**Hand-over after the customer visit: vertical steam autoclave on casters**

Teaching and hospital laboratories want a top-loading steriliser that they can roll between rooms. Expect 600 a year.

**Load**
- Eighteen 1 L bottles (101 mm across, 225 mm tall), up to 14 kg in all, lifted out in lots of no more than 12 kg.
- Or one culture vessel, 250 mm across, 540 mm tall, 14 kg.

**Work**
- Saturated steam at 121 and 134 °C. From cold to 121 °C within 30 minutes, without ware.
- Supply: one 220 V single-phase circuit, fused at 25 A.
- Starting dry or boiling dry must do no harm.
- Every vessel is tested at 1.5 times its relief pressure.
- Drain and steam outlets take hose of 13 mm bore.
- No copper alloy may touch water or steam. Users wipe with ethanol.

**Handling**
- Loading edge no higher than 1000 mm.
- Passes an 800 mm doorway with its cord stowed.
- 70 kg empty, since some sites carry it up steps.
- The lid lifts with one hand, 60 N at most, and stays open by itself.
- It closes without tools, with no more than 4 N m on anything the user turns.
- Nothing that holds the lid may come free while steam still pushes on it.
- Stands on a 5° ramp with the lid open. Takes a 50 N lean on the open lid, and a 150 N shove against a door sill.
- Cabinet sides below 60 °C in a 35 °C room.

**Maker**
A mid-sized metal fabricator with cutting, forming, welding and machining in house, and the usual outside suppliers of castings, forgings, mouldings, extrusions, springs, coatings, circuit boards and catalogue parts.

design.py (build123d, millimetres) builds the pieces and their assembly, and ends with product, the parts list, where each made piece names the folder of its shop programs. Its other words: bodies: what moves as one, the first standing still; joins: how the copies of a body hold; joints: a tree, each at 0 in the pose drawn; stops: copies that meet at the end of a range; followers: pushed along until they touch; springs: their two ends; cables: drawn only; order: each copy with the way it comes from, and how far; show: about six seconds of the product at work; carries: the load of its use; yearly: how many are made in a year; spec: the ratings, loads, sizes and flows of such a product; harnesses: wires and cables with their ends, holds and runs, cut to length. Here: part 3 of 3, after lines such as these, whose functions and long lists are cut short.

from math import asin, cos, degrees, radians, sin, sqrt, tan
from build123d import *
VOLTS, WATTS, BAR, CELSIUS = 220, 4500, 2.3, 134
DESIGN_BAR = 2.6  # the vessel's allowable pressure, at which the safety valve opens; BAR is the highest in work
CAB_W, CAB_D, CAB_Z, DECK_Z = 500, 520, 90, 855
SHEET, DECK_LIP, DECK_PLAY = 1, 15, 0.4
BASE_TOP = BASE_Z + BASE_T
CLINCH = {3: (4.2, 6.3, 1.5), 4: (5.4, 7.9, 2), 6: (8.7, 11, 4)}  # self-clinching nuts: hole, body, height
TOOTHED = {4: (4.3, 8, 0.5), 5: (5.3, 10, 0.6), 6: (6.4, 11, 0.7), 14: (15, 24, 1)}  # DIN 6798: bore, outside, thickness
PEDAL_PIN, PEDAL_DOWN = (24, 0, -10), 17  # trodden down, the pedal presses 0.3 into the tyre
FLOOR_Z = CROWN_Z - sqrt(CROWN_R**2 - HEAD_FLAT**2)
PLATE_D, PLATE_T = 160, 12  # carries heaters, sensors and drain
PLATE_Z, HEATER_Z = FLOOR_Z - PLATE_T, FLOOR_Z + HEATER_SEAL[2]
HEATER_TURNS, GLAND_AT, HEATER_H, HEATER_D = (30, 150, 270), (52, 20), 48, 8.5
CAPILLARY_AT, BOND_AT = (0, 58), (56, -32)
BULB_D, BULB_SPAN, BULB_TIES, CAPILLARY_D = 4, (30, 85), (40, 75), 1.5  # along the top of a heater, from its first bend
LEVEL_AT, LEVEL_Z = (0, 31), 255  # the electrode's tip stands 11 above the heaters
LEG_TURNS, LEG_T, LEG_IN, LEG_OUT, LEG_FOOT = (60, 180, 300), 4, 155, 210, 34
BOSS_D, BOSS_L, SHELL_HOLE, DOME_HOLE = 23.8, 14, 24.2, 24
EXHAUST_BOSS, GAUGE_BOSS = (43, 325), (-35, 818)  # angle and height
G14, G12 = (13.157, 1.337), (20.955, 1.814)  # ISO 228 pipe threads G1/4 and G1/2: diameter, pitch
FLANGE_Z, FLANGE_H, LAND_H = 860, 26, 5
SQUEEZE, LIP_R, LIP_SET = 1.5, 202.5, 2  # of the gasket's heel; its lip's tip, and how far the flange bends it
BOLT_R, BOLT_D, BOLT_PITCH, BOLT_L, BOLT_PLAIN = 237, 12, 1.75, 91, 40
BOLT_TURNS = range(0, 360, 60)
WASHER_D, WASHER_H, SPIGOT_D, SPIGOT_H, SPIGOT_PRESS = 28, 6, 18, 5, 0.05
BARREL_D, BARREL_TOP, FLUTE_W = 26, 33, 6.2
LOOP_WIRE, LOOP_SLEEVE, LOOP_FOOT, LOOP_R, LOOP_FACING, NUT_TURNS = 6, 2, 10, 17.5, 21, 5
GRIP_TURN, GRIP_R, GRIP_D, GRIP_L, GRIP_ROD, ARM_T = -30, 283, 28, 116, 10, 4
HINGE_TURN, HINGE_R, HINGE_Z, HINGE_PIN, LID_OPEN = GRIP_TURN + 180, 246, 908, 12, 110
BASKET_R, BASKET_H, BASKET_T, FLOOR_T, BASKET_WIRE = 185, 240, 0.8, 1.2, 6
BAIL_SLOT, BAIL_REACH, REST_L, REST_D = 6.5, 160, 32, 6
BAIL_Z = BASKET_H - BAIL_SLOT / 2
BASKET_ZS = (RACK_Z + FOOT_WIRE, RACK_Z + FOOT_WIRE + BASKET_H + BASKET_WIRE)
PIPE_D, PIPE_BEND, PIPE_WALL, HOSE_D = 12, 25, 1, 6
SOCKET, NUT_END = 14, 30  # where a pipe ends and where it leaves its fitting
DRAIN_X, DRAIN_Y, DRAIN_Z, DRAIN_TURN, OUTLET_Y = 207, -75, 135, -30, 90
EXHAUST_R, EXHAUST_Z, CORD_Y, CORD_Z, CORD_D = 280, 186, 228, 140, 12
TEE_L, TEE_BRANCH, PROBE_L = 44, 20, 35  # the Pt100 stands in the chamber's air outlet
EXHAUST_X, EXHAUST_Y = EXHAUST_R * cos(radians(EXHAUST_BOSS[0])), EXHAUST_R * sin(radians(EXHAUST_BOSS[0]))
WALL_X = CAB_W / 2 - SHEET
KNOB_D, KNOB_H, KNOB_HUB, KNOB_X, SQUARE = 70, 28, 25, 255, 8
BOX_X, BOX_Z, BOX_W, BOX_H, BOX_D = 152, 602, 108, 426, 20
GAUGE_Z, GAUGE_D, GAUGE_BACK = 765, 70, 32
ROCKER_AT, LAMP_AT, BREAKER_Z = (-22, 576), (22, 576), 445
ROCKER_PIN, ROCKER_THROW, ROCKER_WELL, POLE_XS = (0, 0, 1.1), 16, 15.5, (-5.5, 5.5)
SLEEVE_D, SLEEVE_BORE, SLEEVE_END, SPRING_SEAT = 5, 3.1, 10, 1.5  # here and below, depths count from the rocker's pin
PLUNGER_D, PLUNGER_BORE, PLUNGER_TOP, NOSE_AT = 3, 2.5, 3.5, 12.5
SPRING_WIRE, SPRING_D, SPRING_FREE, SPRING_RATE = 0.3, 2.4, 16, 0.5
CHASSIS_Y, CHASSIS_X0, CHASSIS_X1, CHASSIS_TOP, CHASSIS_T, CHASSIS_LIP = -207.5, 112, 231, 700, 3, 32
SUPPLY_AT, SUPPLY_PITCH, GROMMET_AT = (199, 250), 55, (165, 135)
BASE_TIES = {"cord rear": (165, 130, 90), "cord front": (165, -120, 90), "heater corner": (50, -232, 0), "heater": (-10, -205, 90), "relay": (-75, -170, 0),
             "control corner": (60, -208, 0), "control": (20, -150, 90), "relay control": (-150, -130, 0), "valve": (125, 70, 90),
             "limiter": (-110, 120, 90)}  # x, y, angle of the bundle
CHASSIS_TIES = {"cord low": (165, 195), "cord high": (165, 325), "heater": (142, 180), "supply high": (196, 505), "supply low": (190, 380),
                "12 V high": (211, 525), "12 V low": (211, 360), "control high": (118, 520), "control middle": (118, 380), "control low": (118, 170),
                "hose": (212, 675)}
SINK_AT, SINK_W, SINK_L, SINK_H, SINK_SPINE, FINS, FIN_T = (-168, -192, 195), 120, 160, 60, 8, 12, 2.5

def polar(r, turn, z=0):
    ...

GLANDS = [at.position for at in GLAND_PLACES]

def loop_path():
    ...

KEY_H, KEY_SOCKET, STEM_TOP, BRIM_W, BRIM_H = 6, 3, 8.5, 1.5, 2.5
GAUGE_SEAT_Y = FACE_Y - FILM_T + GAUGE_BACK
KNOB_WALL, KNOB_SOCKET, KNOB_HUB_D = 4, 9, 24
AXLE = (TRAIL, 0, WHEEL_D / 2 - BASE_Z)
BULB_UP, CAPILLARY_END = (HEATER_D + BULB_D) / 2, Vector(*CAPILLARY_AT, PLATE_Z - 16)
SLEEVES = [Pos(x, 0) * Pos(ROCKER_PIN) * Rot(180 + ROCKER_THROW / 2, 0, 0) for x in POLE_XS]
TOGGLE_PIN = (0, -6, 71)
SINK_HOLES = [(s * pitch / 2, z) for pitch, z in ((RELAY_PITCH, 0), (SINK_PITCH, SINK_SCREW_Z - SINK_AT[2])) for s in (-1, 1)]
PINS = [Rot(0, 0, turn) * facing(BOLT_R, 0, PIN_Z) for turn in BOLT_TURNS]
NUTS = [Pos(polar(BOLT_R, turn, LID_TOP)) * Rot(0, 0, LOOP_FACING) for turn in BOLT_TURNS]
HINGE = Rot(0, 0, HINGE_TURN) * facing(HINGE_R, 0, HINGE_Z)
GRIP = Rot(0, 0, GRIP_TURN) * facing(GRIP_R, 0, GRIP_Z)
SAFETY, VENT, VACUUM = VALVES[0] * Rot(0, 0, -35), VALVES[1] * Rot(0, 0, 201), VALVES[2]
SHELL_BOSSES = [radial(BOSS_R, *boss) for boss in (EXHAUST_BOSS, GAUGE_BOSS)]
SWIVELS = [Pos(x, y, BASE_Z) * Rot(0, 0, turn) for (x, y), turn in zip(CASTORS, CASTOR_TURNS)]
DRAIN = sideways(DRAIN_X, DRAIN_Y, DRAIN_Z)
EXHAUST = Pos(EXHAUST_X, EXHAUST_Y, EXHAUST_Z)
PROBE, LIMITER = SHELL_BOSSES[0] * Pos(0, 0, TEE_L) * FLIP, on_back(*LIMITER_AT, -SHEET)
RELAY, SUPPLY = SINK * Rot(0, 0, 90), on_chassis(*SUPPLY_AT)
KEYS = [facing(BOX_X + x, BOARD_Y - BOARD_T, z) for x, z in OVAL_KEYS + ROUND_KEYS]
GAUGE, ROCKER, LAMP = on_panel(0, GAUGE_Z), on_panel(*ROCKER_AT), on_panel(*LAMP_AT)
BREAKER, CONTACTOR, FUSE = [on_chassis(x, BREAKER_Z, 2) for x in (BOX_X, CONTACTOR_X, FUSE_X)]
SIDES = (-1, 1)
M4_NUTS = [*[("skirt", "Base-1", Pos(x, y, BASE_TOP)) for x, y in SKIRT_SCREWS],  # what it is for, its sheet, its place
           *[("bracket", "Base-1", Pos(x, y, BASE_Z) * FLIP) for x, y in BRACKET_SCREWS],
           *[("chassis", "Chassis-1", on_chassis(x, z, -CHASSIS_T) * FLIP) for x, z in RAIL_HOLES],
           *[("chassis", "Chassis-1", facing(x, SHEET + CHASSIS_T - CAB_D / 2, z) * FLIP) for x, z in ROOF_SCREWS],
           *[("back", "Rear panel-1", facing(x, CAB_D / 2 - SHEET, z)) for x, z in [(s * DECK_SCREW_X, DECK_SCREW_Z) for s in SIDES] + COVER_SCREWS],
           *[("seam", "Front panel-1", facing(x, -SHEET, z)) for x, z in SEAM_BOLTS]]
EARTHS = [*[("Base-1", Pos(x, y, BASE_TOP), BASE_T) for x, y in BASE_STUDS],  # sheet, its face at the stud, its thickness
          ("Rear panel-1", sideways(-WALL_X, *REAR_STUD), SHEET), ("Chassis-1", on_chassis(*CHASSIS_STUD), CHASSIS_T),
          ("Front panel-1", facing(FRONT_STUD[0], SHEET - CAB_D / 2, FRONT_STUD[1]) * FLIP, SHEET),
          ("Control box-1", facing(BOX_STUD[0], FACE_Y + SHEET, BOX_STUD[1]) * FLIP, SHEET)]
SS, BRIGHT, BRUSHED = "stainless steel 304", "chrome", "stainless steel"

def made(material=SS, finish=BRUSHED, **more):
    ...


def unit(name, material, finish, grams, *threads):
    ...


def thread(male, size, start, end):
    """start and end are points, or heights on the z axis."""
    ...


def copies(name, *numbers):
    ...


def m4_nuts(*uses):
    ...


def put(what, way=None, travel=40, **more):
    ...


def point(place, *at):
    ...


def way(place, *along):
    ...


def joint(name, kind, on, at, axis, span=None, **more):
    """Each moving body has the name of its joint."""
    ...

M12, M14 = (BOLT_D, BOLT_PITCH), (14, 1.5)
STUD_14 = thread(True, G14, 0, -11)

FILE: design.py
MADE = {
    **{name: made() for name in ("Shell", "Bottom", "Leg", "Plate rest", "Load plate", "Basket wall", "Basket floor", "Basket rim", "Basket foot", "Bail",
                                 "Bail rest", "Front panel", "Rear panel", "Stiffener", "Deck", "Keeper", "Cleat", "Grip rod", "Valve bracket", "Dome",
                                 "Drain pipe", "Outlet pipe", "Exhaust pipe", "Service cover", "Drip hood", "Sink bracket")},
    **{name: made(SS, BRIGHT) for name in ("Flange", "Lid ring", "Lug", "Fork", "Fixed ear", "Lid ear", "Grip arm", "Nut loop", "Control box")},
    "Heater plate": made(threads=[thread(False, G12, 0, PLATE_T), *[thread(False, G14, (*at, 0), (*at, PLATE_T)) for at in (CAPILLARY_AT, LEVEL_AT)]]),
    "Boss": made(SS, BRIGHT, threads=[thread(False, G14, 0, -BOSS_L)]),
    "Swing bolt": made("stainless steel 17-4PH", BRIGHT, threads=[thread(True, M12, BOLT_PLAIN, BOLT_L)]),  # bar that is sold aged (H1150), as for the pins
    "Nut barrel": made(SS, BRIGHT, threads=[thread(False, M12, WASHER_H - SPIGOT_H, BARREL_TOP)]),
    "Bolt pin": made("stainless steel 17-4PH"),
    "Hinge pin": made("stainless steel 17-4PH"),
    "Thrust washer": made("nickel silver", "nickel"),
    "Gasket": made("silicone", "black rubber"),
    "Loop sleeve": made("silicone", "black rubber"),  # cut from hose 6 x 10
    "Jacket": made("felt", "aluminium"),
    "Grip": made("phenolic laminate", "black plastic"),
    "Base": made("galvanised steel DX51D", "zinc steel"),
    "Chassis": made("aluminium 5052-H32", "aluminium"),
    "Handle end": made("aluminium 6061-T6", "black paint"),
    "Handle bar": made("aluminium 6063-T6", "black paint"),
    "Drain knob": made("bakelite", "black plastic"),
    "Overlay": made("PET", "#e4e4e4 plastic"),
    "Display window": made("PC", "grey clear"),
    "Oval key": made("silicone", "#1672d0 plastic"),
    "Round key": made("silicone", "#b8283c plastic"),
    "Control board": made("FR4", "green"),
}
CASTOR = "swivel castor 75 x 26 rubber, stem M12 x 14 with thread lock, brake, 60 kg"
GAUGE_UNIT = "panel pressure gauge 63, 0 to 4 bar, stainless tube and socket, G1/4 back entry"
SAFETY_UNIT = f"spring safety valve G1/4, steam, set to {DESIGN_BAR} bar, with thread sealant"
VENT_UNIT = "steam vent cock G1/4, quarter turn, with thread sealant"
VACUUM_UNIT = "vacuum breaker valve G1/4, steam, with thread sealant"
DRAIN_UNIT = "angle ball valve, panel mount, 12 mm compression ends, PTFE seats, 180 C"
EXHAUST_UNIT = "steam solenoid valve 2/2 with strainer, 12 V 6 W, 12 mm compression to G1/2"
ROCKER_UNIT = "green illuminated 2-pole rocker, snap-in 28.5 x 22, 16 A 250 V, 5 N"
LAMP_UNIT = "red LED indicator 16 mm, short body, 12 V 0.2 W"
BREAKER_UNIT = "circuit breaker 2-pole C25 400 V"
LIMITER_UNIT = "capillary thermal cut-out 170 C, fail-safe, opens when hot, hand reset, 16 A, stainless bulb 4 x 55, M10 bush"
KEY_UNIT = "tact switch 6 x 6 x 8.5, 2.6 N"
CLINCH_STEEL = "stainless steel 420"  # all self-clinching parts are bought hardened, to press into stainless sheet
BOUGHT = {
    **{name: {"bought": "ISO7045 M3x6", "finish": BRUSHED} for name in ("Box screw", "Board screw", "Supply screw")},
    **{name: {"bought": "ISO7045 M4x6", "finish": BRUSHED} for name in ("Panel screw", "Deck screw", "Rail screw", "Cover screw")},
    **{name: {"bought": "ISO7045 M4x8", "finish": BRUSHED} for name in ("Bracket screw", "Roof screw")},
    **{name: {"bought": "ISO7045 M4x10", "finish": BRUSHED} for name in ("Sink screw", "Relay screw")},
    **{name: {"bought": size, "material": CLINCH_STEEL, "finish": BRUSHED} for name, size in (
        *[(f"Clinch nut M{d}", f"CLINCH M{d}") for d in CLINCH], ("Standoff", "STANDOFF M3x10"), ("Earth stud", "STUD M5x12"))},
    **{name: {"bought": size, "finish": BRUSHED} for name, size in (
        ("Grip screw, thread lock", "ISO7380 M6x12"), ("Handle screw", "ISO7380 M6x16"), ("Knob screw, thread lock", "ISO7045 M4x12"),
        ("Foot bolt", "ISO4017 M6x12"), ("Earth screw", "ISO4017 M4x6"), ("Seam bolt", "ISO4017 M4x6"), ("Pin clip", "DIN6799 8"),
        ("Hinge clip", "DIN6799 9"), ("Earth nut", "ISO4032 M5"))},
    "Lock washer M14": unit("toothed lock washer DIN 6798 M14", SS, BRUSHED, 2),
    "Lock washer M6": unit("toothed lock washer DIN 6798 M6", SS, BRUSHED, 0.4),
    "Earth washer": unit("toothed lock washer DIN 6798 M5", SS, BRUSHED, 0.3),
    "Lock washer M4": unit("toothed lock washer DIN 6798 M4", SS, BRUSHED, 0.2),
    "Castor nut": unit("hexagon weld nut DIN 929 M12", "mild steel S235", "zinc steel", 14, thread(False, M12, -1.3, 10)),
    "Seam stud": unit("self-clinching keyhole stud, head 7, hardened, for 1 mm stainless sheet", CLINCH_STEEL, BRUSHED, 0.7),
    "Deck seal": unit("push-on edge trim with sponge bulb, silicone, 200 C", "foam", "black rubber", 70),
    "Hood seal": unit("self-adhesive closed-cell sponge strip 16 x 3, EPDM", "foam", "black rubber", 1),
    "Bulb tie": {**unit("stainless steel cable tie 4.6 x 0.3", SS, BRUSHED, 0.5), "flexible": True},
    "Jacket band": {**unit("stainless steel cable tie 8 x 0.3", SS, BRUSHED, 27), "flexible": True},
    "Castor head": unit(CASTOR, "zinc steel", "zinc steel", 35, thread(True, M12, 0, 14)),
    "Castor fork": unit(CASTOR, "zinc steel", "zinc steel", 130),
    "Castor pedal": unit(CASTOR, "zinc steel", "zinc steel", 30),
    "Castor hub": unit(CASTOR, "PP", "grey plastic", 35),
    "Castor tyre": unit(CASTOR, "rubber", "black rubber", 65),
    "Safety valve": unit(SAFETY_UNIT, SS, BRIGHT, 75, STUD_14),
    "Safety valve stem": unit(SAFETY_UNIT, SS, "blackened steel", 20),
    "Vent valve": unit(VENT_UNIT, SS, BRIGHT, 75, STUD_14),
    "Vent cock": unit(VENT_UNIT, SS, "blackened steel", 25),
    "Vacuum valve": unit(VACUUM_UNIT, SS, BRIGHT, 55, STUD_14),
    "Vacuum valve cap": unit(VACUUM_UNIT, "bakelite", "black plastic", 12),
    "Drain elbow": unit("compression elbow 12 mm to G1/2 male, with thread sealant", SS, BRUSHED, 150,
                        thread(True, G12, (PLATE_Z - DRAIN_Z, 0, 0), (PLATE_Z - DRAIN_Z + 11, 0, 0))),
    "Outlet elbow": unit("bulkhead compression elbow 12 mm to G1/2 female", SS, BRUSHED, 140,
                         thread(False, G12, (WALL_X - DRAIN_X, 0, 0), (WALL_X - DRAIN_X - 12, 0, 0))),
    "Drain valve": unit(DRAIN_UNIT, SS, BRUSHED, 210, thread(True, (18, 1), 15, 22)),
    "Drain valve ball": unit(DRAIN_UNIT, SS, BRUSHED, 35, thread(False, (4, 0.7), 23 + KNOB_SOCKET, 22)),
    "Valve nut": unit("panel nut M18 x 1", "brass", "nickel", 8, thread(False, (18, 1), 0, 4)),
    "Exhaust valve": unit(EXHAUST_UNIT, SS, BRUSHED, 380, thread(False, G12, (WALL_X - EXHAUST_X, 0, 0), (WALL_X - EXHAUST_X - 12, 0, 0))),
    "Exhaust valve plunger": unit(EXHAUST_UNIT, SS, BRUSHED, 40),
    "Hose tail": unit("hose barb fitting G1/2, hose 13 mm, with thread sealant", SS, BRUSHED, 42, thread(True, G12, 0, -11)),
    "Tail washer": unit("washer for G1/2, 21.2 x 32 x 1.5", SS, BRUSHED, 5),
    "Exhaust fitting": unit("run tee G1/4 male to G1/4 female, branch 12 mm compression, with thread sealant", SS, BRUSHED, 190, STUD_14,
                            thread(False, G14, TEE_L, TEE_L - 11)),
    "Siphon fitting": unit("compression fitting 6 mm to G1/4 male, with hose insert and thread sealant", SS, BRUSHED, 38, STUD_14),
    "Gauge fitting": unit("compression fitting 6 mm to G1/4 female, with hose insert and sealing washer", SS, BRUSHED, 33, thread(False, G14, 0, 12)),
    "Heater": unit("immersion heating element 220 V 1500 W, M14 glands", "stainless steel 316", BRUSHED, 230,
                   *[thread(True, M14, (GLAND_AT[0], s * GLAND_AT[1], 0), (GLAND_AT[0], s * GLAND_AT[1], -24)) for s in SIDES]),
    "Heater seal": unit("flat sealing washer 14 x 22 x 1.5, hard aramid fibre, for steam to 200 C", "aramid fibre", "grey plastic", 0.6),
    "Terminal boot": unit("right-angle terminal boot for a 10 mm bush, silicone", "silicone", "red rubber", 3),
    "Heater nut": {"bought": "ISO4035 M14x1.5", "finish": BRUSHED},
    "Probe": unit("Pt100 screw-in sensor 3 x 35, G1/4, short neck, with thread sealant", SS, BRUSHED, 35, thread(True, G14, 0, 11)),
    "Level electrode": unit("water level electrode G1/4, PTFE-insulated, cut to length, with thread sealant", SS, BRUSHED, 45, thread(True, G14, 0, 11)),
    "Thermal cut-out": unit(LIMITER_UNIT, "phenolic", "black plastic", 65, thread(True, (10, 1), 0, 7)),
    "Cut-out bulb": unit("bulb and capillary of the thermal cut-out, stainless, sold with it", SS, BRUSHED, 8),
    "Cut-out nut": unit("panel nut M10 x 1", "brass", "nickel", 2, thread(False, (10, 1), 0, 3)),
    "Capillary gland": unit("split gland G1/4 for a 1.5 mm capillary, with thread sealant", SS, BRUSHED, 30, thread(True, G14, 0, 11)),
    "Gauge case": unit(GAUGE_UNIT, SS, BRIGHT, 120, thread(True, G14, -GAUGE_BACK, -GAUGE_BACK - 11), thread(True, (62, 1.5), 0, -12)),
    "Gauge dial": unit(GAUGE_UNIT, "aluminium", "white paint", 4),
    "Gauge pointer": unit(GAUGE_UNIT, "aluminium", "black paint", 0.3),
    "Gauge window": unit(GAUGE_UNIT, "PC", "clear", 4),
    "Gauge ring nut": unit("ring nut M62 x 1.5 of the gauge", SS, BRUSHED, 30, thread(False, (62, 1.5), 0, 6)),
    "Power switch": unit(ROCKER_UNIT, "PA6 V0", "black plastic", 7),

    "Power switch rocker": unit(ROCKER_UNIT, "PC", "#0c8c74 plastic", 4),
    **{f"Power switch {part}": unit(ROCKER_UNIT, "brass C260", "silver", grams) for part, grams in (("plunger", 0.2), ("blade", 0.9), ("contact", 1))},
    "Power switch spring": unit(f"compression spring, wire {SPRING_WIRE}, outer {SPRING_D}, free length {SPRING_FREE}, {SPRING_RATE} N/mm, sold in the rocker",
                                "spring steel", "steel", 0.07),
    "Lamp": unit(LAMP_UNIT, "PC V0", "black plastic", 9, thread(True, (16, 1), 0, -14)),
    "Lamp lens": unit(LAMP_UNIT, "PC", "#f0484c plastic", 1),
    "Lamp nut": unit("panel nut M16 x 1", "PA6", "black plastic", 1, thread(False, (16, 1), 0, 4)),
    "Key switch": unit(KEY_UNIT, "PA6", "black plastic", 0.3),
    "Key stem": unit(KEY_UNIT, "PA6", "black plastic", 0.1),
    "Rail": unit("top-hat rail EN 60715, 35 x 7.5", "zinc steel", "zinc steel", 32),
    "Rail end clip": unit("end clip for 35 mm rail", "PA6 V0", "grey plastic", 6),
    "Breaker": unit(BREAKER_UNIT, "PA6-GF30 V0", "white plastic", 200),
    "Breaker toggle": unit(BREAKER_UNIT, "PA6-GF30 V0", "#1660d0 plastic", 4),
    "Fuse terminal": unit("fuse terminal for 35 mm rail, with fuse 5 x 20 T2A 250 V", "PA6 V0", "grey plastic", 19),
    "Contactor": unit("modular contactor 2-pole 25 A 250 V, coil 12 V DC 2 W", "PA6-GF30 V0", "light grey plastic", 130),
    "Solid state relay": unit("panel-mount SSR 40 A 250 V, zero-crossing, 12 V DC input", "PBT-GF30 V0", "white plastic", 103),
    "Heat sink": unit("finned heat sink for one panel SSR, 120 x 60 x 160, black anodised, 0.85 K/W, with thermal paste", "aluminium", "black paint", 1080,
                      *[thread(False, (4, 0.7), (*at, 0), (*at, -SINK_SPINE - 2)) for at in SINK_HOLES]),
    "Power supply": unit("switch-mode power supply, 230 V to 12 V 25 W, fused input", "aluminium", "aluminium", 200,
                         *[thread(False, (3, 0.5), (0, s * SUPPLY_PITCH / 2, 0), (0, s * SUPPLY_PITCH / 2, 4)) for s in SIDES]),
    "Grommet": unit("rubber grommet for a 25 mm hole, 3 mm panel", "rubber", "black rubber", 2),
    "Cord gland": unit("cable gland M25 x 1.5, cable 9 to 17 mm, nylon, IP68", "PA6", "black plastic", 19, thread(True, (25, 1.5), 0, -9)),
    "Gland nut": unit("gland locknut M25 x 1.5", "PA6", "black plastic", 3, thread(False, (25, 1.5), 0, 6)),
}

SIX, FOUR, TWO = range(1, 7), range(1, 5), (1, 2)
X, Y, Z = Vector(1, 0, 0), Vector(0, 1, 0), Vector(0, 0, 1)
SWING = (128.3, 93.6, 93.6, 128.3, 93.6, 93.6)  # degrees until each bolt lies on the deck
UNSCREWED = {f"nut {n}": 360 * NUT_TURNS for n in SIX}
UNCLAMPED = {**UNSCREWED, **{f"bolt {n}": SWING[n - 1] for n in SIX}}
OPENED = {**UNCLAMPED, "lid": LID_OPEN}
KEY_CAPS = copies("Oval key", *TWO) + copies("Round key", *TWO)
LIFT, AWAY = FLANGE_Z + 40 - BASKET_ZS[1], (1200, 1400)  # the upper basket is out; each is clear of the lid's swing
NUT_OFF = 25 * 360
CLICKS = [[f"Power switch plunger-{n}", f"Power switch blade-{n}"] for n in TWO]

BODIES = {
    "frame": ["Base-1"],
    "lid": ["Lid ring-1", "Dome-1", "Gasket-1", *copies("Fork", *SIX), *copies("Lid ear", *TWO), *copies("Grip arm", *TWO), "Grip-1", "Grip rod-1",
            *copies("Grip screw, thread lock", *TWO), *copies("Boss", 3, 4, 5), "Safety valve-1", "Vent valve-1", "Vacuum valve-1", "Vacuum valve cap-1"],
    **{f"bolt {n}": [f"Swing bolt-{n}"] for n in SIX},
    **{f"nut {n}": [f"Nut barrel-{n}", f"Nut loop-{n}", f"Loop sleeve-{n}", f"Thrust washer-{n}"] for n in SIX},
    **{f"basket {n}": [f"Basket wall-{n}", f"Basket floor-{n}", f"Basket rim-{n}", *copies("Bail rest", 2 * n - 1, 2 * n), f"Basket foot-{n}"] for n in TWO},
    **{f"bail {n}": [f"Bail-{n}"] for n in TWO},
    **{f"swivel {n}": [f"Castor fork-{n}"] for n in FOUR},
    **{f"wheel {n}": [f"Castor hub-{n}", f"Castor tyre-{n}"] for n in FOUR},
    **{f"brake {n}": [f"Castor pedal-{n}"] for n in FOUR},
    **{f"key {n}": [f"Key stem-{n}", KEY_CAPS[n - 1]] for n in FOUR},
    "drain": ["Drain valve ball-1", "Drain knob-1", "Knob screw, thread lock-1"],
    "vent": ["Vent cock-1"], "relief": ["Safety valve stem-1"], "exhaust": ["Exhaust valve plunger-1"],
    "pointer": ["Gauge pointer-1"], "power": ["Power switch rocker-1", *copies("Power switch spring", *TWO)], "breaker": ["Breaker toggle-1"],
    **{f"plunger {n}": [f"Power switch plunger-{n}"] for n in TWO},
}
JOINTS = [
    joint("lid", "hinge", "frame", HINGE.position, way(HINGE, 0, 0, -1), [0, LID_OPEN], after=UNCLAMPED, holds_by="hand"),  # it also floats in its ears' slots
    *[joint(f"bolt {n}", "hinge", "frame", at.position, way(at, 0, 0, -1), [0, SWING[n - 1]], after={f"nut {n}": 360 * NUT_TURNS}, holds_by="hand")
      for n, at in zip(SIX, PINS)],
    *[joint(f"nut {n}", "screw", f"bolt {n}", at.position, Z, [0, NUT_OFF], pitch=BOLT_PITCH, comes_out=True) for n, at in zip(SIX, NUTS)],
    joint("basket 2", "slide", "frame", Z * BASKET_ZS[1], Z, [0, AWAY[1]], loose=True, after=OPENED),
    joint("basket 1", "slide", "frame", Z * BASKET_ZS[0], Z, [0, AWAY[0]], loose=True, after={**OPENED, "basket 2": AWAY[1]}),
    *[joint(f"bail {n}", "hinge", f"basket {n}", Z * (z + BAIL_Z), X, [0, 180], holds_by="hand",
            after=OPENED if n == 2 else {**OPENED, "basket 2": AWAY[1]}) for n, z in zip(TWO, BASKET_ZS)],
    *[joint(f"swivel {n}", "hinge", "frame", at.position, Z) for n, at in zip(FOUR, SWIVELS)],
    *[joint(f"wheel {n}", "hinge", f"swivel {n}", point(at, *AXLE), way(at, 0, 1, 0)) for n, at in zip(FOUR, SWIVELS)],
    *[joint(f"brake {n}", "hinge", f"swivel {n}", point(at, *PEDAL_PIN), way(at, 0, 1, 0), [0, PEDAL_DOWN], holds_by=[f"Castor pedal-{n}", f"Castor fork-{n}"])
      for n, at in zip(FOUR, SWIVELS)],
    *[joint(f"key {n}", "slide", "frame", at.position, Y, [0, 0.3]) for n, at in zip(FOUR, KEYS)],
    joint("drain", "hinge", "frame", DRAIN.position, X, [0, 90], holds_by=["Drain valve ball-1", "Drain valve-1"]),
    joint("vent", "hinge", "lid", VENT.position, -Z, [0, 90], holds_by=["Vent cock-1", "Vent valve-1"]),
    joint("relief", "slide", "lid", SAFETY.position, Z, [0, 8], holds_by="load"),
    joint("exhaust", "slide", "frame", EXHAUST.position, Y, [0, 12], holds_by="load"),  # its coil opens it and its own spring shuts it
    joint("pointer", "hinge", "frame", GAUGE.position, Y, [0, 270], holds_by="load"),
    joint("power", "hinge", "frame", point(ROCKER, *ROCKER_PIN), -X, [0, ROCKER_THROW], holds_by=CLICKS[0]),
    *[joint(f"plunger {n}", "slide", "power", point(ROCKER * at, 0, 0, SLEEVE_END), way(ROCKER * at, 0, 0, -1), [0, PLUNGER_TOP - SPRING_SEAT])
      for n, at in zip(TWO, SLEEVES)],
    joint("breaker", "hinge", "frame", point(BREAKER, *TOGGLE_PIN), -X, [0, 84], holds_by=["Breaker toggle-1", "Breaker-1"]),
]
STOPS = [
    {"joint": "lid", "at": 0, "between": ["Lid ring-1", "Flange-1"]},
    {"joint": "lid", "at": LID_OPEN, "between": ["Lid ear-1", "Flange-1"]},
    *[{"joint": f"bolt {n}", "at": 0, "between": [f"Swing bolt-{n}", f"Fork-{n}"]} for n in SIX],
    *[{"joint": f"bolt {n}", "at": SWING[n - 1], "between": [f"Swing bolt-{n}" if n in (1, 4) else f"Thrust washer-{n}", "Deck-1"]} for n in SIX],
    *[{"joint": f"nut {n}", "at": 0, "between": [f"Thrust washer-{n}", f"Fork-{n}"]} for n in SIX],
    *[{"joint": f"brake {n}", "at": PEDAL_DOWN, "between": [f"Castor pedal-{n}", f"Castor tyre-{n}"]} for n in FOUR],
    *[{"joint": f"bail {n}", "at": at, "between": [f"Bail-{n}", f"Bail rest-{2 * n - k}"]} for n in TWO for at, k in ((0, 1), (180, 0))],
    {"joint": "power", "at": 0, "between": ["Power switch rocker-1", "Power switch-1"]},
    {"joint": "power", "at": ROCKER_THROW, "between": ["Power switch plunger-1", "Power switch contact-1"]},
]
WELDS = {  # TIG, the loops up into their knees; but cleats, hood, stiffener, keepers, castor nuts, basket feet and rests are resistance-welded
    "Shell-1": ["Flange-1", "Bottom-1", *copies("Boss", *TWO), *copies("Plate rest", *SIX)],
    "Bottom-1": ["Heater plate-1", *copies("Leg", 1, 2, 3)],
    "Flange-1": copies("Lug", *range(1, 13)) + copies("Fixed ear", *TWO),
    "Lid ring-1": ["Dome-1", *copies("Fork", *SIX), *copies("Lid ear", *TWO), *copies("Grip arm", *TWO)],
    "Dome-1": copies("Boss", 3, 4, 5),
    "Front panel-1": [*copies("Cleat", *TWO), "Drip hood-1", "Stiffener-1"],
    "Deck-1": copies("Keeper", *TWO),
    "Base-1": copies("Castor nut", *FOUR),
    **{f"Nut barrel-{n}": [f"Nut loop-{n}"] for n in SIX},
    **{f"Basket wall-{n}": BODIES[f"basket {n}"][1:-1] for n in TWO},
    **{f"Basket floor-{n}": [f"Basket foot-{n}"] for n in TWO},
}
FERRULES = {"Drain pipe-1": ["Drain elbow-1", "Drain valve-1"], "Outlet pipe-1": ["Drain valve-1", "Outlet elbow-1"],
            "Exhaust pipe-1": ["Exhaust fitting-1", "Exhaust valve-1"], "Cut-out bulb-1": ["Capillary gland-1"]}
JOINS = [
    *[[other, one, "weld"] for one, others in WELDS.items() for other in others],
    *[[fitting, pipe, "crimp"] for pipe, fittings in FERRULES.items() for fitting in fittings],  # compression ferrules under nuts
    *[[f"Thrust washer-{n}", f"Nut barrel-{n}", "press"] for n in SIX],
    *[[f"Loop sleeve-{n}", f"Nut loop-{n}", "glue"] for n in SIX],  # silicone
    *[[f"Earth stud-{n}", sheet, "press"] for n, (sheet, _, _) in enumerate(EARTHS, 1)],
    *[[name, "Base-1", "press"] for name in copies("Clinch nut M6", *range(1, 11))],
    *[[f"Clinch nut M4-{n}", sheet, "press"] for n, (_, sheet, _) in enumerate(M4_NUTS, 1)],
    *[[name, "Rear panel-1", "press"] for name in copies("Seam stud", *SIX)],
    *[[f"Clinch nut M3-{n}", f"Cleat-{(n + 1) // 2}", "press"] for n in FOUR],
    *[[name, "Control box-1", "press"] for name in copies("Standoff", *FOUR)],
    *[[KEY_CAPS[n - 1], f"Key stem-{n}", "press"] for n in FOUR],
    *[[f"Key switch-{n}", "Control board-1", "solder"] for n in FOUR],
    *[[f"Jacket band-{n}", f"Jacket-{k}", "tie"] for n in TWO for k in TWO],
    *[[f"Bulb tie-{n}", name, "tie"] for n in TWO for name in ("Heater-1", "Cut-out bulb-1")],
    *[[f"Terminal boot-{n}", f"Heater-{(n + 1) // 2}", "press"] for n in SIX],
    *[["Handle bar-1", name, "glue"] for name in copies("Handle end", *TWO)],  # epoxy
    ["Deck seal-1", "Deck-1", "press"], ["Gasket-1", "Lid ring-1", "snap"], *[["Load plate-1", name, "rests"] for name in copies("Plate rest", *SIX)],
    ["Hood seal-1", "Drip hood-1", "glue"], ["Overlay-1", "Control box-1", "glue"], ["Display window-1", "Control box-1", "glue"],  # all self-adhesive
    ["Power switch-1", "Control box-1", "snap"],
    *[[name, "Rail-1", "clamp"] for name in copies("Rail end clip", *TWO)], ["Grommet-1", "Chassis-1", "snap"],
    *[[f"Pin clip-{2 * n - k}", f"Bolt pin-{n}", "snap"] for n in SIX for k in (0, 1)],
    *[[name, "Hinge pin-1", "snap"] for name in copies("Hinge clip", *TWO)],
]

OUT = [polar(1, turn) for turn in BOLT_TURNS]
EXHAUST_WAY, GAUGE_WAY = polar(1, EXHAUST_BOSS[0]), polar(1, GAUGE_BOSS[0])
BOLTING = ("Lock washer M6", "Foot bolt")
ORDER = [
    {"group": "vessel", "steps": [
        put("Shell-1"), put(copies("Plate rest", *SIX), -Z), put("Flange-1", Z), put("Bottom-1", -Z), put("Heater plate-1", -Z),
        *[put(copies("Lug", 2 * n - 1, 2 * n), OUT[n - 1]) for n in SIX],
        put(copies("Fixed ear", *TWO), polar(1, HINGE_TURN)), put("Boss-1", EXHAUST_WAY), put("Boss-2", GAUGE_WAY), put(copies("Leg", 1, 2, 3), -Z),
        put(copies("Heater seal", *SIX), Z, 750), put(copies("Heater", 1, 2, 3), Z, 780),
        *[put(copies(name, *SIX), -Z, 90) for name in ("Lock washer M14", "Heater nut")], put(["Capillary gland-1", "Level electrode-1"], -Z, 200),
        put("Cut-out bulb-1", Z, 780), put(copies("Bulb tie", *TWO), in_place="wound"),  # the bulb is fed up through the gland's hole and bent over
        put("Drain elbow-1", -Z, 100), put(copies("Terminal boot", *SIX), -Z, 90),
        {"group": "deck", "steps": [put("Deck-1"), put(copies("Keeper", *TWO), -Z)]}, put("@deck", -Z, 800), put("Deck seal-1", in_place="wound"),
        put("Jacket-1", Y, 260), put("Jacket-2", -Y, 260), put(copies("Jacket band", *TWO), in_place="wound"),
        put("Exhaust fitting-1", EXHAUST_WAY), put("Probe-1", EXHAUST_WAY, 60), put("Siphon fitting-1", GAUGE_WAY)]},
    {"group": "lid", "steps": [
        put("Lid ring-1"), put("Dome-1", Z), *[put(f"Fork-{n}", OUT[n - 1]) for n in SIX],
        put(copies("Lid ear", *TWO), polar(1, HINGE_TURN)), put(copies("Grip arm", *TWO), polar(1, GRIP_TURN)), put(copies("Boss", 3, 4, 5), Z),
        {"group": "grip", "steps": [put("Grip rod-1"), put("Grip-1", way(GRIP, 0, 0, 1), 130)]}, put("@grip", Z),
        put("Grip screw, thread lock-1", way(GRIP, 0, 0, 1)), put("Grip screw, thread lock-2", way(GRIP, 0, 0, -1)),
        put(["Safety valve-1", "Safety valve stem-1"], Z), put(["Vent valve-1", "Vent cock-1"], Z), put(["Vacuum valve-1", "Vacuum valve cap-1"], Z),
        put("Gasket-1", -Z)]},
    {"group": "chassis", "steps": [
        put("Chassis-1"), put([*m4_nuts("chassis"), "Earth stud-5"], Y), put("Earth washer-5", -Y), put("Grommet-1", -Y),
        put("Rail-1", -Y), put(copies("Rail screw", *TWO), -Y),
        put(["Breaker-1", "Breaker toggle-1"], X, 130), put("Contactor-1", X, 100), put("Fuse terminal-1", -X),  # they also snap on from the front
        put("Rail end clip-1", -X), put("Rail end clip-2", X),
        put("Power supply-1", -Y), put(copies("Supply screw", *TWO), Y)]},
    {"group": "sink", "steps": [
        put("Heat sink-1"), put(["Sink bracket-1", "Solid state relay-1"], Y), put(copies("Lock washer M4", 4, 5), Y),
        put([*copies("Sink screw", *TWO), *copies("Relay screw", *TWO)], Y)]},
    {"group": "front", "steps": [
        put("Front panel-1"), put("Earth stud-6", -Y), put([*copies("Cleat", *TWO), "Drip hood-1"], -Y), put("Stiffener-1", Y),
        put(m4_nuts("seam"), -Y, 20), put("Hood seal-1", Z), put(copies("Clinch nut M3", 1, 2), X, 20), put(copies("Clinch nut M3", 3, 4), -X, 20), put("Earth washer-6", Y),
        {"group": "handle", "steps": [put("Handle bar-1"), put("Handle end-1", -X), put("Handle end-2", X)]}, put("@handle", -Y),
        put(copies("Lock washer M6", 11, 12), Y), put(copies("Handle screw", *TWO), Y)]},
    {"group": "rear", "steps": [
        put("Rear panel-1"), put([*m4_nuts("back"), *copies("Seam stud", *SIX)], -Y), put("Earth stud-4", -X), put("Earth washer-4", X)]},
    {"group": "power switch", "steps": [  # it comes so from its maker
        put("Power switch-1"), put([*copies("Power switch blade", *TWO), *copies("Power switch contact", *TWO)], -Y),
        {"group": "rocker", "steps": [put("Power switch rocker-1"), *[put(copies(f"Power switch {part}", *TWO), Y) for part in ("spring", "plunger")]]},
        put("@rocker", -Y)]},
    {"group": "controls", "steps": [
        put("Control box-1"), put([*copies("Standoff", *FOUR), "Earth stud-7"], -Y), put("Overlay-1", -Y), put("Display window-1", Y),
        put("Earth washer-7", Y), put("Earth nut-7", Y),  # run on loosely; it is tightened over its lead while the box is held off
        {"group": "board", "steps": [put("Control board-1"), *[put([f"Key switch-{n}", f"Key stem-{n}"], -Y) for n in FOUR], put(KEY_CAPS, -Y)]},
        put("@board", Y), put(copies("Board screw", *FOUR), Y),
        put(["Gauge case-1", "Gauge dial-1", "Gauge pointer-1", "Gauge window-1"], -Y, 60), put("Gauge ring nut-1", Y, 60), put("Gauge fitting-1", Y),
        put("@power switch", -Y), put(["Lamp-1", "Lamp lens-1"], -Y, 50), put("Lamp nut-1", Y, 50)]},
    *[{"group": f"basket {n}", "steps": [
        put(f"Basket wall-{n}"), put(f"Basket floor-{n}", -Z), put(f"Basket foot-{n}", -Z), put(copies("Bail rest", 2 * n - 1, 2 * n), Z),
        put(f"Bail-{n}", Z), put(f"Basket rim-{n}", Z)]} for n in TWO],
    *[{"group": f"nut {n}", "steps": [put(f"Nut barrel-{n}"), put(f"Nut loop-{n}", Z), put(f"Loop sleeve-{n}", in_place="wound"), put(f"Thrust washer-{n}", -Z)]} for n in SIX],
    put("Base-1"), put(copies("Castor nut", *FOUR), Z), put(m4_nuts("skirt"), Z),
    put([*m4_nuts("bracket"), *copies("Clinch nut M6", *range(1, 11)), *copies("Earth stud", 1, 2, 3)], -Z), put(copies("Earth washer", 1, 2, 3), Z),
    put("@sink", Z), *[put(copies(name, 9, 10), path=[Z * 30, Y * 40]) for name in BOLTING],
    put("@vessel", Z), *[put(copies(name, 2 * n + 1, 2 * n + 2), path=[Z * 30, polar(350, turn)]) for n, turn in enumerate(LEG_TURNS) for name in BOLTING],
    put("Drain pipe-1", polar(1, DRAIN_TURN), 60),
    {"group": "drain", "steps": [put(["Drain valve-1", "Drain valve ball-1"]), put("Valve bracket-1", X), put("Valve nut-1", X)]},
    put("@drain", path=[X * 16.5, Z * 30, X * 100]), put(copies("Bracket screw", *TWO), path=[Z * 70, X * 70]),
    put("Outlet pipe-1", Y, 200), put("Outlet elbow-1", Y, 200),
    put("Exhaust pipe-1", path=[Z * -20, EXHAUST_WAY * 90]), put(["Exhaust valve-1", "Exhaust valve plunger-1"], path=[Z * -20, X * 60]),
    put("@chassis", path=[Z * 30, Y * -100]), *[put(copies(name, 7, 8), path=[Z * 75, Y * 30, X * 150]) for name in BOLTING],
    put("@rear", path=[Z * -DECK_LIP, Y * 300]), put(copies("Panel screw", *range(1, 10)), -Z),
    put(copies("Lock washer M4", 2, 3), Y), put(copies("Deck screw", *TWO), Y),  # these bond the deck, which no wire comes near, to the earthed rear panel
    put(copies("Tail washer", *TWO), X), put(copies("Hose tail", *TWO), X),
    put("Thermal cut-out-1", path=[Y * -20, X * 130, Y * 120]), put("Cut-out nut-1", Y),
    put("Cord gland-1", X), put("Gland nut-1", path=[X * -150, Z * 20, Y * 100]),
    put(copies("Earth nut", *TWO), path=[Z * 30, Y * -60]), put("Earth nut-3", path=[Z * 70, Y * 100, X * 110, Y * 150]),
    put("Earth nut-4", path=[X * 60, Y * 100, X * 110, Y * 150]),
    *[put(name, path=[Z * -10, Y * -300]) for name in ("Lock washer M4-1", "Earth screw-1")],
    put("@front", path=[Z * -DECK_LIP, Y * -300]), put(copies("Panel screw", *range(10, 19)), -Z), put(copies("Roof screw", *TWO), -Y),
    *[put(f"Seam bolt-{n}", path=[Y * 235, X * -140 * s, Y * 100]) for n, s in zip(TWO, SIDES)],
    put("Service cover-1", Y), put(copies("Lock washer M4", 6, 7, 8, 9), Y), put(copies("Cover screw", *FOUR), Y),
    put("Earth nut-5", -Y, 90), put("Earth nut-6", path=[Y * 20, X * -25, Y * -80]),
    put("@controls", -Y, 90), put(copies("Box screw", 1, 2), -X), put(copies("Box screw", 3, 4), X),
    put("Drain knob-1", X), put("Knob screw, thread lock-1", X, 50),
    *[put([f"Castor {part}-{n}" for part in ("head", "fork", "pedal", "hub", "tyre")], -Z) for n in FOUR],
    *[step for n, at in zip(SIX, PINS) for step in (
        put(f"Swing bolt-{n}", Z), put(f"Bolt pin-{n}", way(at, 0, 0, 1), 60), put(copies("Pin clip", 2 * n - 1, 2 * n), OUT[n - 1]))],
    put("Load plate-1", Z, 700), put("@basket 1", Z, 700), put("@basket 2", Z, 460),
    put("@lid", Z, 100), put("Hinge pin-1", way(HINGE, 0, 0, 1), 80), put(copies("Hinge clip", *TWO), polar(1, HINGE_TURN)),
    *[put(f"@nut {n}", Z, 50) for n in SIX],
]


def end(on, by, out, *pins, **more):
    """Single wire ends at these points, numbered from 1."""
    pins = [Vector(pin) for pin in pins]
    spread = {"pins": {str(n): pin for n, pin in enumerate(pins, 1)}} if len(pins) > 1 else {}
    return {"on": on, "by": by, "at": sum(pins, Vector()) / len(pins), "out": out, **spread, **more}


def poles(place, pitch, y, z):
    return [point(place, s * pitch / 2, y, z) for s in SIDES]


def plug(ref):
    return {"board": "Control board-1", "ref": ref}


def base_tie(name, d):
    x, y, turn = BASE_TIES[name]
    return {"tie": "Base-1", "at": (x, y, BASE_TOP + d / 2), "along": polar(1, turn)}


def chassis_tie(name, d, behind=False):
    x, z = CHASSIS_TIES[name]
    return {"tie": "Chassis-1", "at": (x, CHASSIS_Y + (CHASSIS_T + d / 2 if behind else -d / 2), z), "along": Z}


def sleeved(*via):
    """Glass-fibre sleeve: against heat, and as the second insulation between 12 V and the mains."""
    return {"via": via, "cover": "white sleeve"}


def breakout(at, along):
    return {"at": at, "along": along}


SUPPLY_SCREWS = [point(SUPPLY, 8 * n, 26, 18) for n in range(-2, 3)]  # L, N, earth, minus, plus
STUD_ENDS = [end(f"Earth stud-{n}", "ring M5", out, point(at, 0, 0, TOOTHED[5][2]), row=way(at, 0, 0, 1))
             for n, ((_, at, _), out) in enumerate(zip(EARTHS, (-X, -X, Y, Y, Z, -Z, Z)), 1)]
EARTH_WIRE = "2.5 mm2 green-yellow"
HEATER_ENDS = {f"heater {n + 1}": end(f"Heater-{n + 1}", "ring M4", polar(1, turn), *[at + Z * (HEATER_Z - 34) for at in GLANDS[2 * n:2 * n + 2]], row=-Z)
               for n, turn in enumerate(HEATER_TURNS)}
MAINS = (("L", 1, "brown"), ("N", 2, "blue"))
AMPS = WATTS / VOLTS
HARNESSES = [
    {"name": "Mains cord", "after": "Gland nut-1",
     "ends": {"supply": {"by": "open", "at": (306, -45, 150), "out": Y}, "strip": {"by": "strip", "at": (165, -165, 108), "along": -Y},
              "breaker": end("Breaker-1", "ferrule", -Z, *poles(BREAKER, 18, -42.5, 28)), "earth": STUD_ENDS[0]},
     "holds": {"hank": breakout((344, -50, 116), (0.4, 0.9, 0.2)), "knob": breakout((274, -70, 179), Y),  # the cord hangs over the drain knob in one tied turn
               "gland": {"by": "Cord gland-1", "at": (CAB_W / 2 + 9, CORD_Y, CORD_Z), "along": X},
               "rear": base_tie("cord rear", CORD_D), "front": base_tie("cord front", CORD_D), "split": breakout((163, -228, 146), (0, -0.7, 0.7)),
               "low": chassis_tie("cord low", 7.2), "high": chassis_tie("cord high", 7.2)},
     "runs": [["supply", 350, (304, 40, 142), (343, 88, 132), (382, 45, 124), "hank"], {"via": ["hank", 245, (320, -122, 104), (288, -144, 146), "knob"], "cover": "ties"},
              ["knob", 365, (292, 110, 168), (325, 185, 145), "gland", 161, "rear", 254, "front", 46, "strip"],
              ["strip", 80, (GROMMET_AT[0], CHASSIS_Y, GROMMET_AT[1]), "split", 55, "low", 132, "high", 85, "breaker"], ["split", 58, "earth"]],
     "cables": [{"kind": "3x4 rubber mains cable H05RR-F", "d": CORD_D, "from": "supply", "to": "strip",
                 "cores": [["L", "1", "1", "brown", AMPS], ["N", "2", "2", "blue", AMPS], ["PE", "3", "3", "green-yellow"]]}],
     "wires": [*[[net, f"strip.{n}", f"breaker.{n}", f"4 mm2 {colour}", AMPS] for net, n, colour in MAINS], ["PE", "strip.3", "earth.1", "4 mm2 green-yellow"]]},
    {"name": "Switch harness", "after": "Gland nut-1",
     "ends": {"breaker": end("Breaker-1", "ferrule", Z, *poles(BREAKER, 18, 42.5, 28)),
              "contactor": end("Contactor-1", "ferrule", Z, *poles(CONTACTOR, 9, 42.5, 32)),
              "rocker": end("Power switch-1", "spade 6.3", Y, *poles(ROCKER, 11, -10, -19), *poles(ROCKER, 11, 0, -19)),
              "supply": end("Power supply-1", "screw", Z, *SUPPLY_SCREWS[:2]),
              "fuse in": end("Fuse terminal-1", "ferrule", -Z, point(FUSE, 0, -36, 22)), "fuse out": end("Fuse terminal-1", "ferrule", Z, point(FUSE, 0, 36, 22))},
     "holds": {"split": breakout((166, -238, 545), X), "high": chassis_tie("supply high", 5), "low": chassis_tie("supply low", 5)},
     "runs": [["breaker", 57, "split", 57, "contactor"], ["split", 90, "rocker"], ["split", 65, "high", 135, (203, -220, BREAKER_Z), "low", 110, "supply"],
              ["split", 75, "fuse out"], ["split", 212, (125, -238, 520), (121, -244, BREAKER_Z), (122, -240, 385), "fuse in"]],
     "wires": [*[[f"{net}1", f"breaker.{n}", f"contactor.{n}", f"4 mm2 {colour}", AMPS] for net, n, colour in MAINS],
               ["L1", "breaker.1", "fuse in.1", "2.5 mm2 brown", 0.2], ["LF", "fuse out.1", "rocker.1", "1 mm2 brown", 0.2],
               ["N1", "breaker.2", "rocker.2", "2.5 mm2 blue", 0.2],
               *[[f"{net}2", f"rocker.{n + 2}", f"supply.{n}", f"1 mm2 {colour}", 0.2] for net, n, colour in MAINS]]},
    {"name": "Heater harness", "after": "Gland nut-1",  # one conductor in each power terminal; the heaters' leads part at two crimped splices
     "ends": {"contactor": end("Contactor-1", "ferrule", -Z, *poles(CONTACTOR, 9, -42.5, 32)),
              "relay": end("Solid state relay-1", "ring M4", X, *poles(RELAY, 25.4, 24, 15), row=Y),
              "supply": end("Power supply-1", "screw", Z, SUPPLY_SCREWS[2]), "earth": STUD_ENDS[1], **HEATER_ENDS,
              "splice": {"by": "splice", "at": (-10, -145, 120), "along": (0, 0.9, 0.45), "pins": {"1": (-15, -145, 120), "2": (-5, -145, 120)}},
              "vessel": end("Heater plate-1", "ring M4", -Y, (*BOND_AT, PLATE_Z - 0.5), row=-Z)},
     "holds": {"top": breakout((175, -245, 350), Z), "chassis": chassis_tie("heater", 9.7), "foot": breakout((90, -234, 108), X),
               "corner": base_tie("heater corner", 10), "base": base_tie("heater", 10), "fork": breakout((-10, -178, 103), (0, 0.95, 0.3)),
               "sink": base_tie("relay", 10.5), "under": breakout((-10, -112, 138), (0, 0.8, 0.6))},
     "runs": [["contactor", 50, "top", 185, (155, -235, 260), "chassis", 100, "foot", 44, "corner", 75, "base", 29, "fork", 39, "splice", 39, "under"],
              ["fork", 69, "sink", 130, "relay"], ["top", 85, "supply"], ["foot", 42, "earth"], ["fork", 185, (40, -130, 150), "vessel"], sleeved("under", 56, "heater 3"),
              sleeved("under", 290, (80, -80, 152), (122, 0, 152), "heater 1"), sleeved("under", 275, (-90, -70, 145), (-122, 10, 150), "heater 2")],
     "wires": [["L3", "contactor.1", "relay.2", "4 mm2 silicone brown", AMPS], ["L4", "relay.1", "splice.1", "4 mm2 silicone brown", AMPS],
               ["N3", "contactor.2", "splice.2", "4 mm2 silicone blue", AMPS],
               ["PE", "earth.1", "vessel.1", "4 mm2 silicone green-yellow"], ["PE", "earth.1", "supply.1", "1 mm2 green-yellow"],
               *[[net, f"splice.{n}", f"{name}.{n}", f"2.5 mm2 silicone {colour}", AMPS / 3]
                 for net, n, colour in (("L4", 1, "brown"), ("N3", 2, "blue")) for name in HEATER_ENDS]]},
    {"name": "Control harness", "after": "Gland nut-1",
     "ends": {"board": plug("J1"), "input": plug("J2"), "supply": end("Power supply-1", "screw", Z, *SUPPLY_SCREWS[3:]),
              "coil": end("Contactor-1", "ferrule", Z, *poles(CONTACTOR, 9, 42.5, 10)),
              "relay": end("Solid state relay-1", "fork M4", -X, *poles(RELAY, 25.4, -24, 15), row=Y),
              "cut-out": end("Thermal cut-out-1", "spade 6.3", -Y, *poles(LIMITER, 20, 0, -32)),
              "valve": end("Exhaust valve-1", "lead", -X, point(EXHAUST, -15, 36, 0)), "probe": end("Probe-1", "lead", EXHAUST_WAY, point(PROBE, 0, 0, -30)),
              "level": end("Level electrode-1", "lead", -Z, (*LEVEL_AT, PLATE_Z - 30))},
     "holds": {"top": breakout((150, -218, 580), Z), "right high": chassis_tie("12 V high", 3), "right low": chassis_tie("12 V low", 3),
               "high": chassis_tie("control high", 7.3), "middle": chassis_tie("control middle", 7.3), "low": chassis_tie("control low", 7.3),
               "corner": base_tie("control corner", 7.3), "base": base_tie("control", 7.3), "branch": breakout((20, -110, 99), Y),
               "sink": base_tie("relay control", 3.7), "under": breakout((20, -50, 99), Y), "left": base_tie("limiter", 3.9),
               "rear": base_tie("valve", 5.2), "back": breakout((145, 215, 170), (0, 0.6, 0.8))},
     "runs": [sleeved("board", 90, "top", 75, "high", 148, (116, -220, BREAKER_Z), "middle", 220, "low", 110, "corner", 80, "base", 42, "branch", 62, "under"),
              ["input", 90, "top"], sleeved("top", 100, "coil"), sleeved("top", 90, "right high", 170, "right low", 90, "supply"),
              sleeved("branch", 180, "sink", 165, (-222, -160, 150), "relay"), sleeved("under", 235, "left", 175, "cut-out"), ["under", 115, "level"],
              sleeved("under", 175, "rear", 175, (140, 150, 118), "back", 52, "valve"), ["back", 225, (190, 240, 260), (232, 222, 305), "probe"]],
     "wires": [["VIN", "board.1", "supply.2", "AWG22 red", 0.9], ["GND", "board.2", "supply.1", "AWG22 black", 0.9],
               ["+12V", "board.3", "valve.1", "AWG22 silicone red", 0.5], ["VALVE", "board.4", "valve.2", "AWG22 silicone grey", 0.5],
               ["+12V", "board.5", "cut-out.1", "AWG22 silicone red", 0.17], ["SAFE", "cut-out.2", "coil.1", "AWG22 silicone orange", 0.17],
               ["COIL", "board.6", "coil.2", "AWG22 violet", 0.17],
               ["+12V", "board.7", "relay.2", "AWG22 silicone red", 0.02], ["HEAT", "board.8", "relay.1", "AWG22 silicone white", 0.02]],
     "cables": [{"kind": "4x0.14 PTFE cable", "d": 3, "from": "input", "to": "probe",
                 "cores": [[net, str(n), str(n), colour, 0.002] for n, net, colour in zip(FOUR, ("FORCE", "SENSE+", "SENSE-", "GND"), ("red", "red", "white", "white"))]},
                {"kind": "2x0.14 PTFE cable", "d": 2.5, "from": "input", "to": "level", "cores": [["TIP", "5", "1", "blue", 0.001], ["GND", "6", "2", "black", 0.001]]}]},
    {"name": "Rear earth lead", "after": "Gland nut-1", "ends": {"base": STUD_ENDS[2], "panel": STUD_ENDS[3]},
     "runs": [["base", 140, "panel"]], "wires": [["PE", "base.1", "panel.1", EARTH_WIRE]]},
    {"name": "Front earth leads", "after": "Panel screw-18",  # the chassis has its earth from the base, through its foot bolts' toothed washers
     "ends": {"chassis": STUD_ENDS[4], "panel": STUD_ENDS[5], "box": STUD_ENDS[6]},
     "runs": [["chassis", 130, "panel"], ["chassis", 140, "box"]], "wires": [["PE", "chassis.1", f"{name}.1", EARTH_WIRE] for name in ("panel", "box")]},
    {"name": "Gauge hose", "after": "Gland nut-1",  # condensate stands in its U and keeps steam off the gauge; its slack lets the box come forward
     "ends": {"vessel": end("Siphon fitting-1", "fitting", GAUGE_WAY, point(SHELL_BOSSES[1], 0, 0, NUT_END)),
              "gauge": end("Gauge fitting-1", "fitting", Y, (BOX_X, GAUGE_SEAT_Y + NUT_END + 2, GAUGE_Z))},
     "holds": {"tie": chassis_tie("hose", HOSE_D, behind=True)},  # keeps its U out of the lagging
     "runs": [["vessel", 180, polar(280, GAUGE_BOSS[0], 780), "tie", 215, (182, -198, 640), (BOX_X, -190, 680), (BOX_X, -180, 740), "gauge"]],
     "cables": [{"kind": "PTFE hose 6x4", "d": HOSE_D, "from": "vessel", "to": "gauge"}]},
    {"name": "Lamp lead", "after": "Lamp nut-1",
     "ends": {"board": plug("J3"), "lamp": end("Lamp-1", "lead", Y, point(LAMP, 0, 0, -34))},
     "runs": [sleeved("board", 65, "lamp")],
     "wires": [["+12V", "board.1", "lamp.1", "AWG24 red", 0.02], ["HEAT", "board.2", "lamp.2", "AWG24 white", 0.02]]},
]


def act(name, moves, span, grip, at, by, curve, source=None):
    source = source or ("usual for such a bought unit" if grip.rsplit("-", 1)[0] in (*BOUGHT, "Oval key", "Drain knob") else "worked")
    return {"act": name, "joint": moves, "from": span[0], "to": span[1], "grip": grip, "at": at, "hold": "Base-1", "by": by, "curve": curve, "source": source}


FREE, SEALING = 360 * NUT_TURNS, round(360 * SQUEEZE / BOLT_PITCH)  # degrees of a nut until it swings out, and until the gasket is slack
LOOP_TOP = point(NUTS[5], 0, 0, loop_path().bounding_box().max.Z)

CLAMPING = [["Gasket-1", "Flange-1"], ["Thrust washer-6", "Fork-6"], ["Nut barrel-6", "Swing bolt-6"]]
ACTS = [
    act("set castor brake", "brake 2", (0, PEDAL_DOWN), "Castor pedal-2", point(SWIVELS[1], 76, 0, -14), ["bought latch"], [[0, 10], [15, 80], [PEDAL_DOWN, 40]]),
    act("loosen clamp nut", "nut 6", (0, FREE), "Loop sleeve-6", LOOP_TOP, CLAMPING, [[0, 2400], [10, 1400], [SEALING / 2, 700], [SEALING, 30], [FREE, 30]]),
    act("swing bolt out", "bolt 6", (0, SWING[5]), "Loop sleeve-6", LOOP_TOP, [], [[0, 0], [10, -0.2], [45, -0.9], [SWING[5], -1.3]]),
    act("open lid", "lid", (0, LID_OPEN), "Grip-1", GRIP.position, [], [[0, 53], [30, 45], [60, 24], [87, 0], [LID_OPEN, -21]]),
    act("raise bail", "bail 2", (0, 90), "Bail-2", (-25, BAIL_REACH, BASKET_ZS[1] + BAIL_Z - BASKET_WIRE / 2), [], [[0, 0.7], [45, 0.5], [90, 0.05]]),
    act("lift basket", "basket 2", (0, LIFT), "Basket rim-2", (0, -BASKET_R, BASKET_ZS[1] + BASKET_H + BASKET_WIRE / 2), [], [[0, 28], [LIFT, 28]]),
    act("tighten clamp nut", "nut 6", (FREE, 0), "Loop sleeve-6", LOOP_TOP, CLAMPING, [[FREE, 30], [SEALING, 30], [SEALING / 2, 830], [10, 1700], [0, 3000]]),
    act("switch breaker on", "breaker", (0, 84), "Breaker toggle-1", point(BREAKER * Pos(TOGGLE_PIN) * Rot(42, 0, 0), 0, 0, 15), ["bought latch"], [[0, 3], [65, 18], [84, 2]]),
    act("press power rocker", "power", (0, ROCKER_THROW), "Power switch rocker-1", point(ROCKER, 0, 8, 4.8), [*copies("Power switch spring", *TWO), *CLICKS],
        [[0, 5.7], [5, 4.7], [9, 0], [11, -2.1], [ROCKER_THROW, -2.6]], "worked; the data sheet gives 5 N at the rocker's end"),
    act("key press", "key 1", (0, 0.3), "Oval key-1", point(KEYS[0], 0, 0, STEM_TOP - KEY_SOCKET + KEY_H), ["bought snap dome"], [[0, 0.5], [0.2, 2.6], [0.3, 1.5]]),
    act("open vent cock", "vent", (0, 90), "Vent cock-1", point(VENT, 26, 0, 4), ["grease"], [[0, 9], [10, 6], [90, 6]]),
    act("open drain", "drain", (0, 90), "Drain knob-1", (KNOB_X + KNOB_H / 2, DRAIN_Y, DRAIN_Z + KNOB_D / 2), ["bought valve seats"], [[0, 1000], [10, 700], [90, 700]]),
]
TAIL_X = CAB_W / 2 + 20


def flow(of, start, finish, valve, opened, bore):
    return {"of": of, "bar": BAR, "in": start, "out": finish, "open": {valve: opened}, "shut": {valve: 0}, "bore": bore}


SPEC = {
    "size": [None, None, 1017], "grams": 82000, "volts": VOLTS, "watts": WATTS, "bar": BAR, "range_c": [5, CELSIUS], "ambient": 55,
    "hot": {name: CELSIUS + 16 for name in copies("Heater", 1, 2, 3)},
    "flows": [flow("water", (0, 0, FLOOR_Z - 3), (TAIL_X, OUTLET_Y, DRAIN_Z), "drain", 90, 8),
              flow("steam", point(SHELL_BOSSES[0], 0, 0, -9), (TAIL_X, EXHAUST_Y, EXHAUST_Z), "exhaust", 12, 6),
              flow("steam", point(VENT, 0, 0, -9), point(VENT, 9, 0, 22), "vent", 90, 4),
              flow("steam", point(SAFETY, 0, 0, -9), point(SAFETY, 9, 0, 22), "relief", 8, 4)],
    "loads": [{"in": "Shell-1", "bar": DESIGN_BAR}],
    "mates": [["Heater plate-1", "G1/2"], ["Boss-3", "G1/4"]],
    "wetted": [f"{name}-1" for name in (
        "Shell", "Bottom", "Heater plate", "Flange", "Boss", "Lid ring", "Dome", "Gasket", "Safety valve", "Vent valve", "Vacuum valve", "Heater", "Heater seal",
        "Probe", "Level electrode", "Capillary gland", "Cut-out bulb", "Bulb tie", "Plate rest", "Load plate", "Basket wall", "Basket floor", "Drain elbow",
        "Drain pipe", "Drain valve", "Outlet pipe", "Outlet elbow", "Exhaust fitting", "Exhaust pipe", "Exhaust valve", "Hose tail", "Siphon fitting", "Gauge fitting")],
    "meets": ["water", "ethanol", "autoclave"],
    "acts": ACTS,
}

product = {
    "name": "Vertical steam autoclave, 75 L",
    "yearly": 600,
    "pieces": {**{name: {"folder": name.lower().replace(" ", "_"), **piece} for name, piece in MADE.items()}, **BOUGHT},
    "bodies": BODIES,
    "joins": JOINS,
    "joints": JOINTS,
    "stops": STOPS,
    "followers": [{"joint": f"plunger {n}", "between": pair, "toward": -1} for n, pair in zip(TWO, CLICKS)],
    "springs": [{"copy": f"Power switch spring-{n}", "from": ["power", point(ROCKER * at, 0, 0, SPRING_SEAT)],
                 "to": [f"plunger {n}", point(ROCKER * at, 0, 0, NOSE_AT)]} for n, at in zip(TWO, SLEEVES)],
    "order": ORDER,
    "harnesses": HARNESSES,
    "cables": [{"d": CAPILLARY_D, "finish": BRUSHED, "through": [  # the cut-out's capillary
        ["frame", CAPILLARY_END, -Z], ["frame", (-30, 140, 135), (-0.6, 0.8, 0)], ["frame", point(LIMITER, 22, 0, -15), -X]]}],
    "carries": [{"on": [f"Basket floor-{n}"], "newtons": 80} for n in TWO],
    "spec": SPEC,
    "show": [{"move": {"breaker": 84, "power": ROCKER_THROW}, "seconds": 0.4}, {"light": True, "move": {"pointer": 150}, "seconds": 0.8},
             {"move": {"pointer": 0, "vent": 90}, "seconds": 0.6}, {"move": UNSCREWED, "seconds": 1.2}, {"move": UNCLAMPED, "seconds": 0.8},
             {"move": {"lid": LID_OPEN}, "seconds": 1.2}, {"move": {"bail 2": 90}, "seconds": 0.4}, {"move": {"basket 2": LIFT}, "seconds": 1}],
}
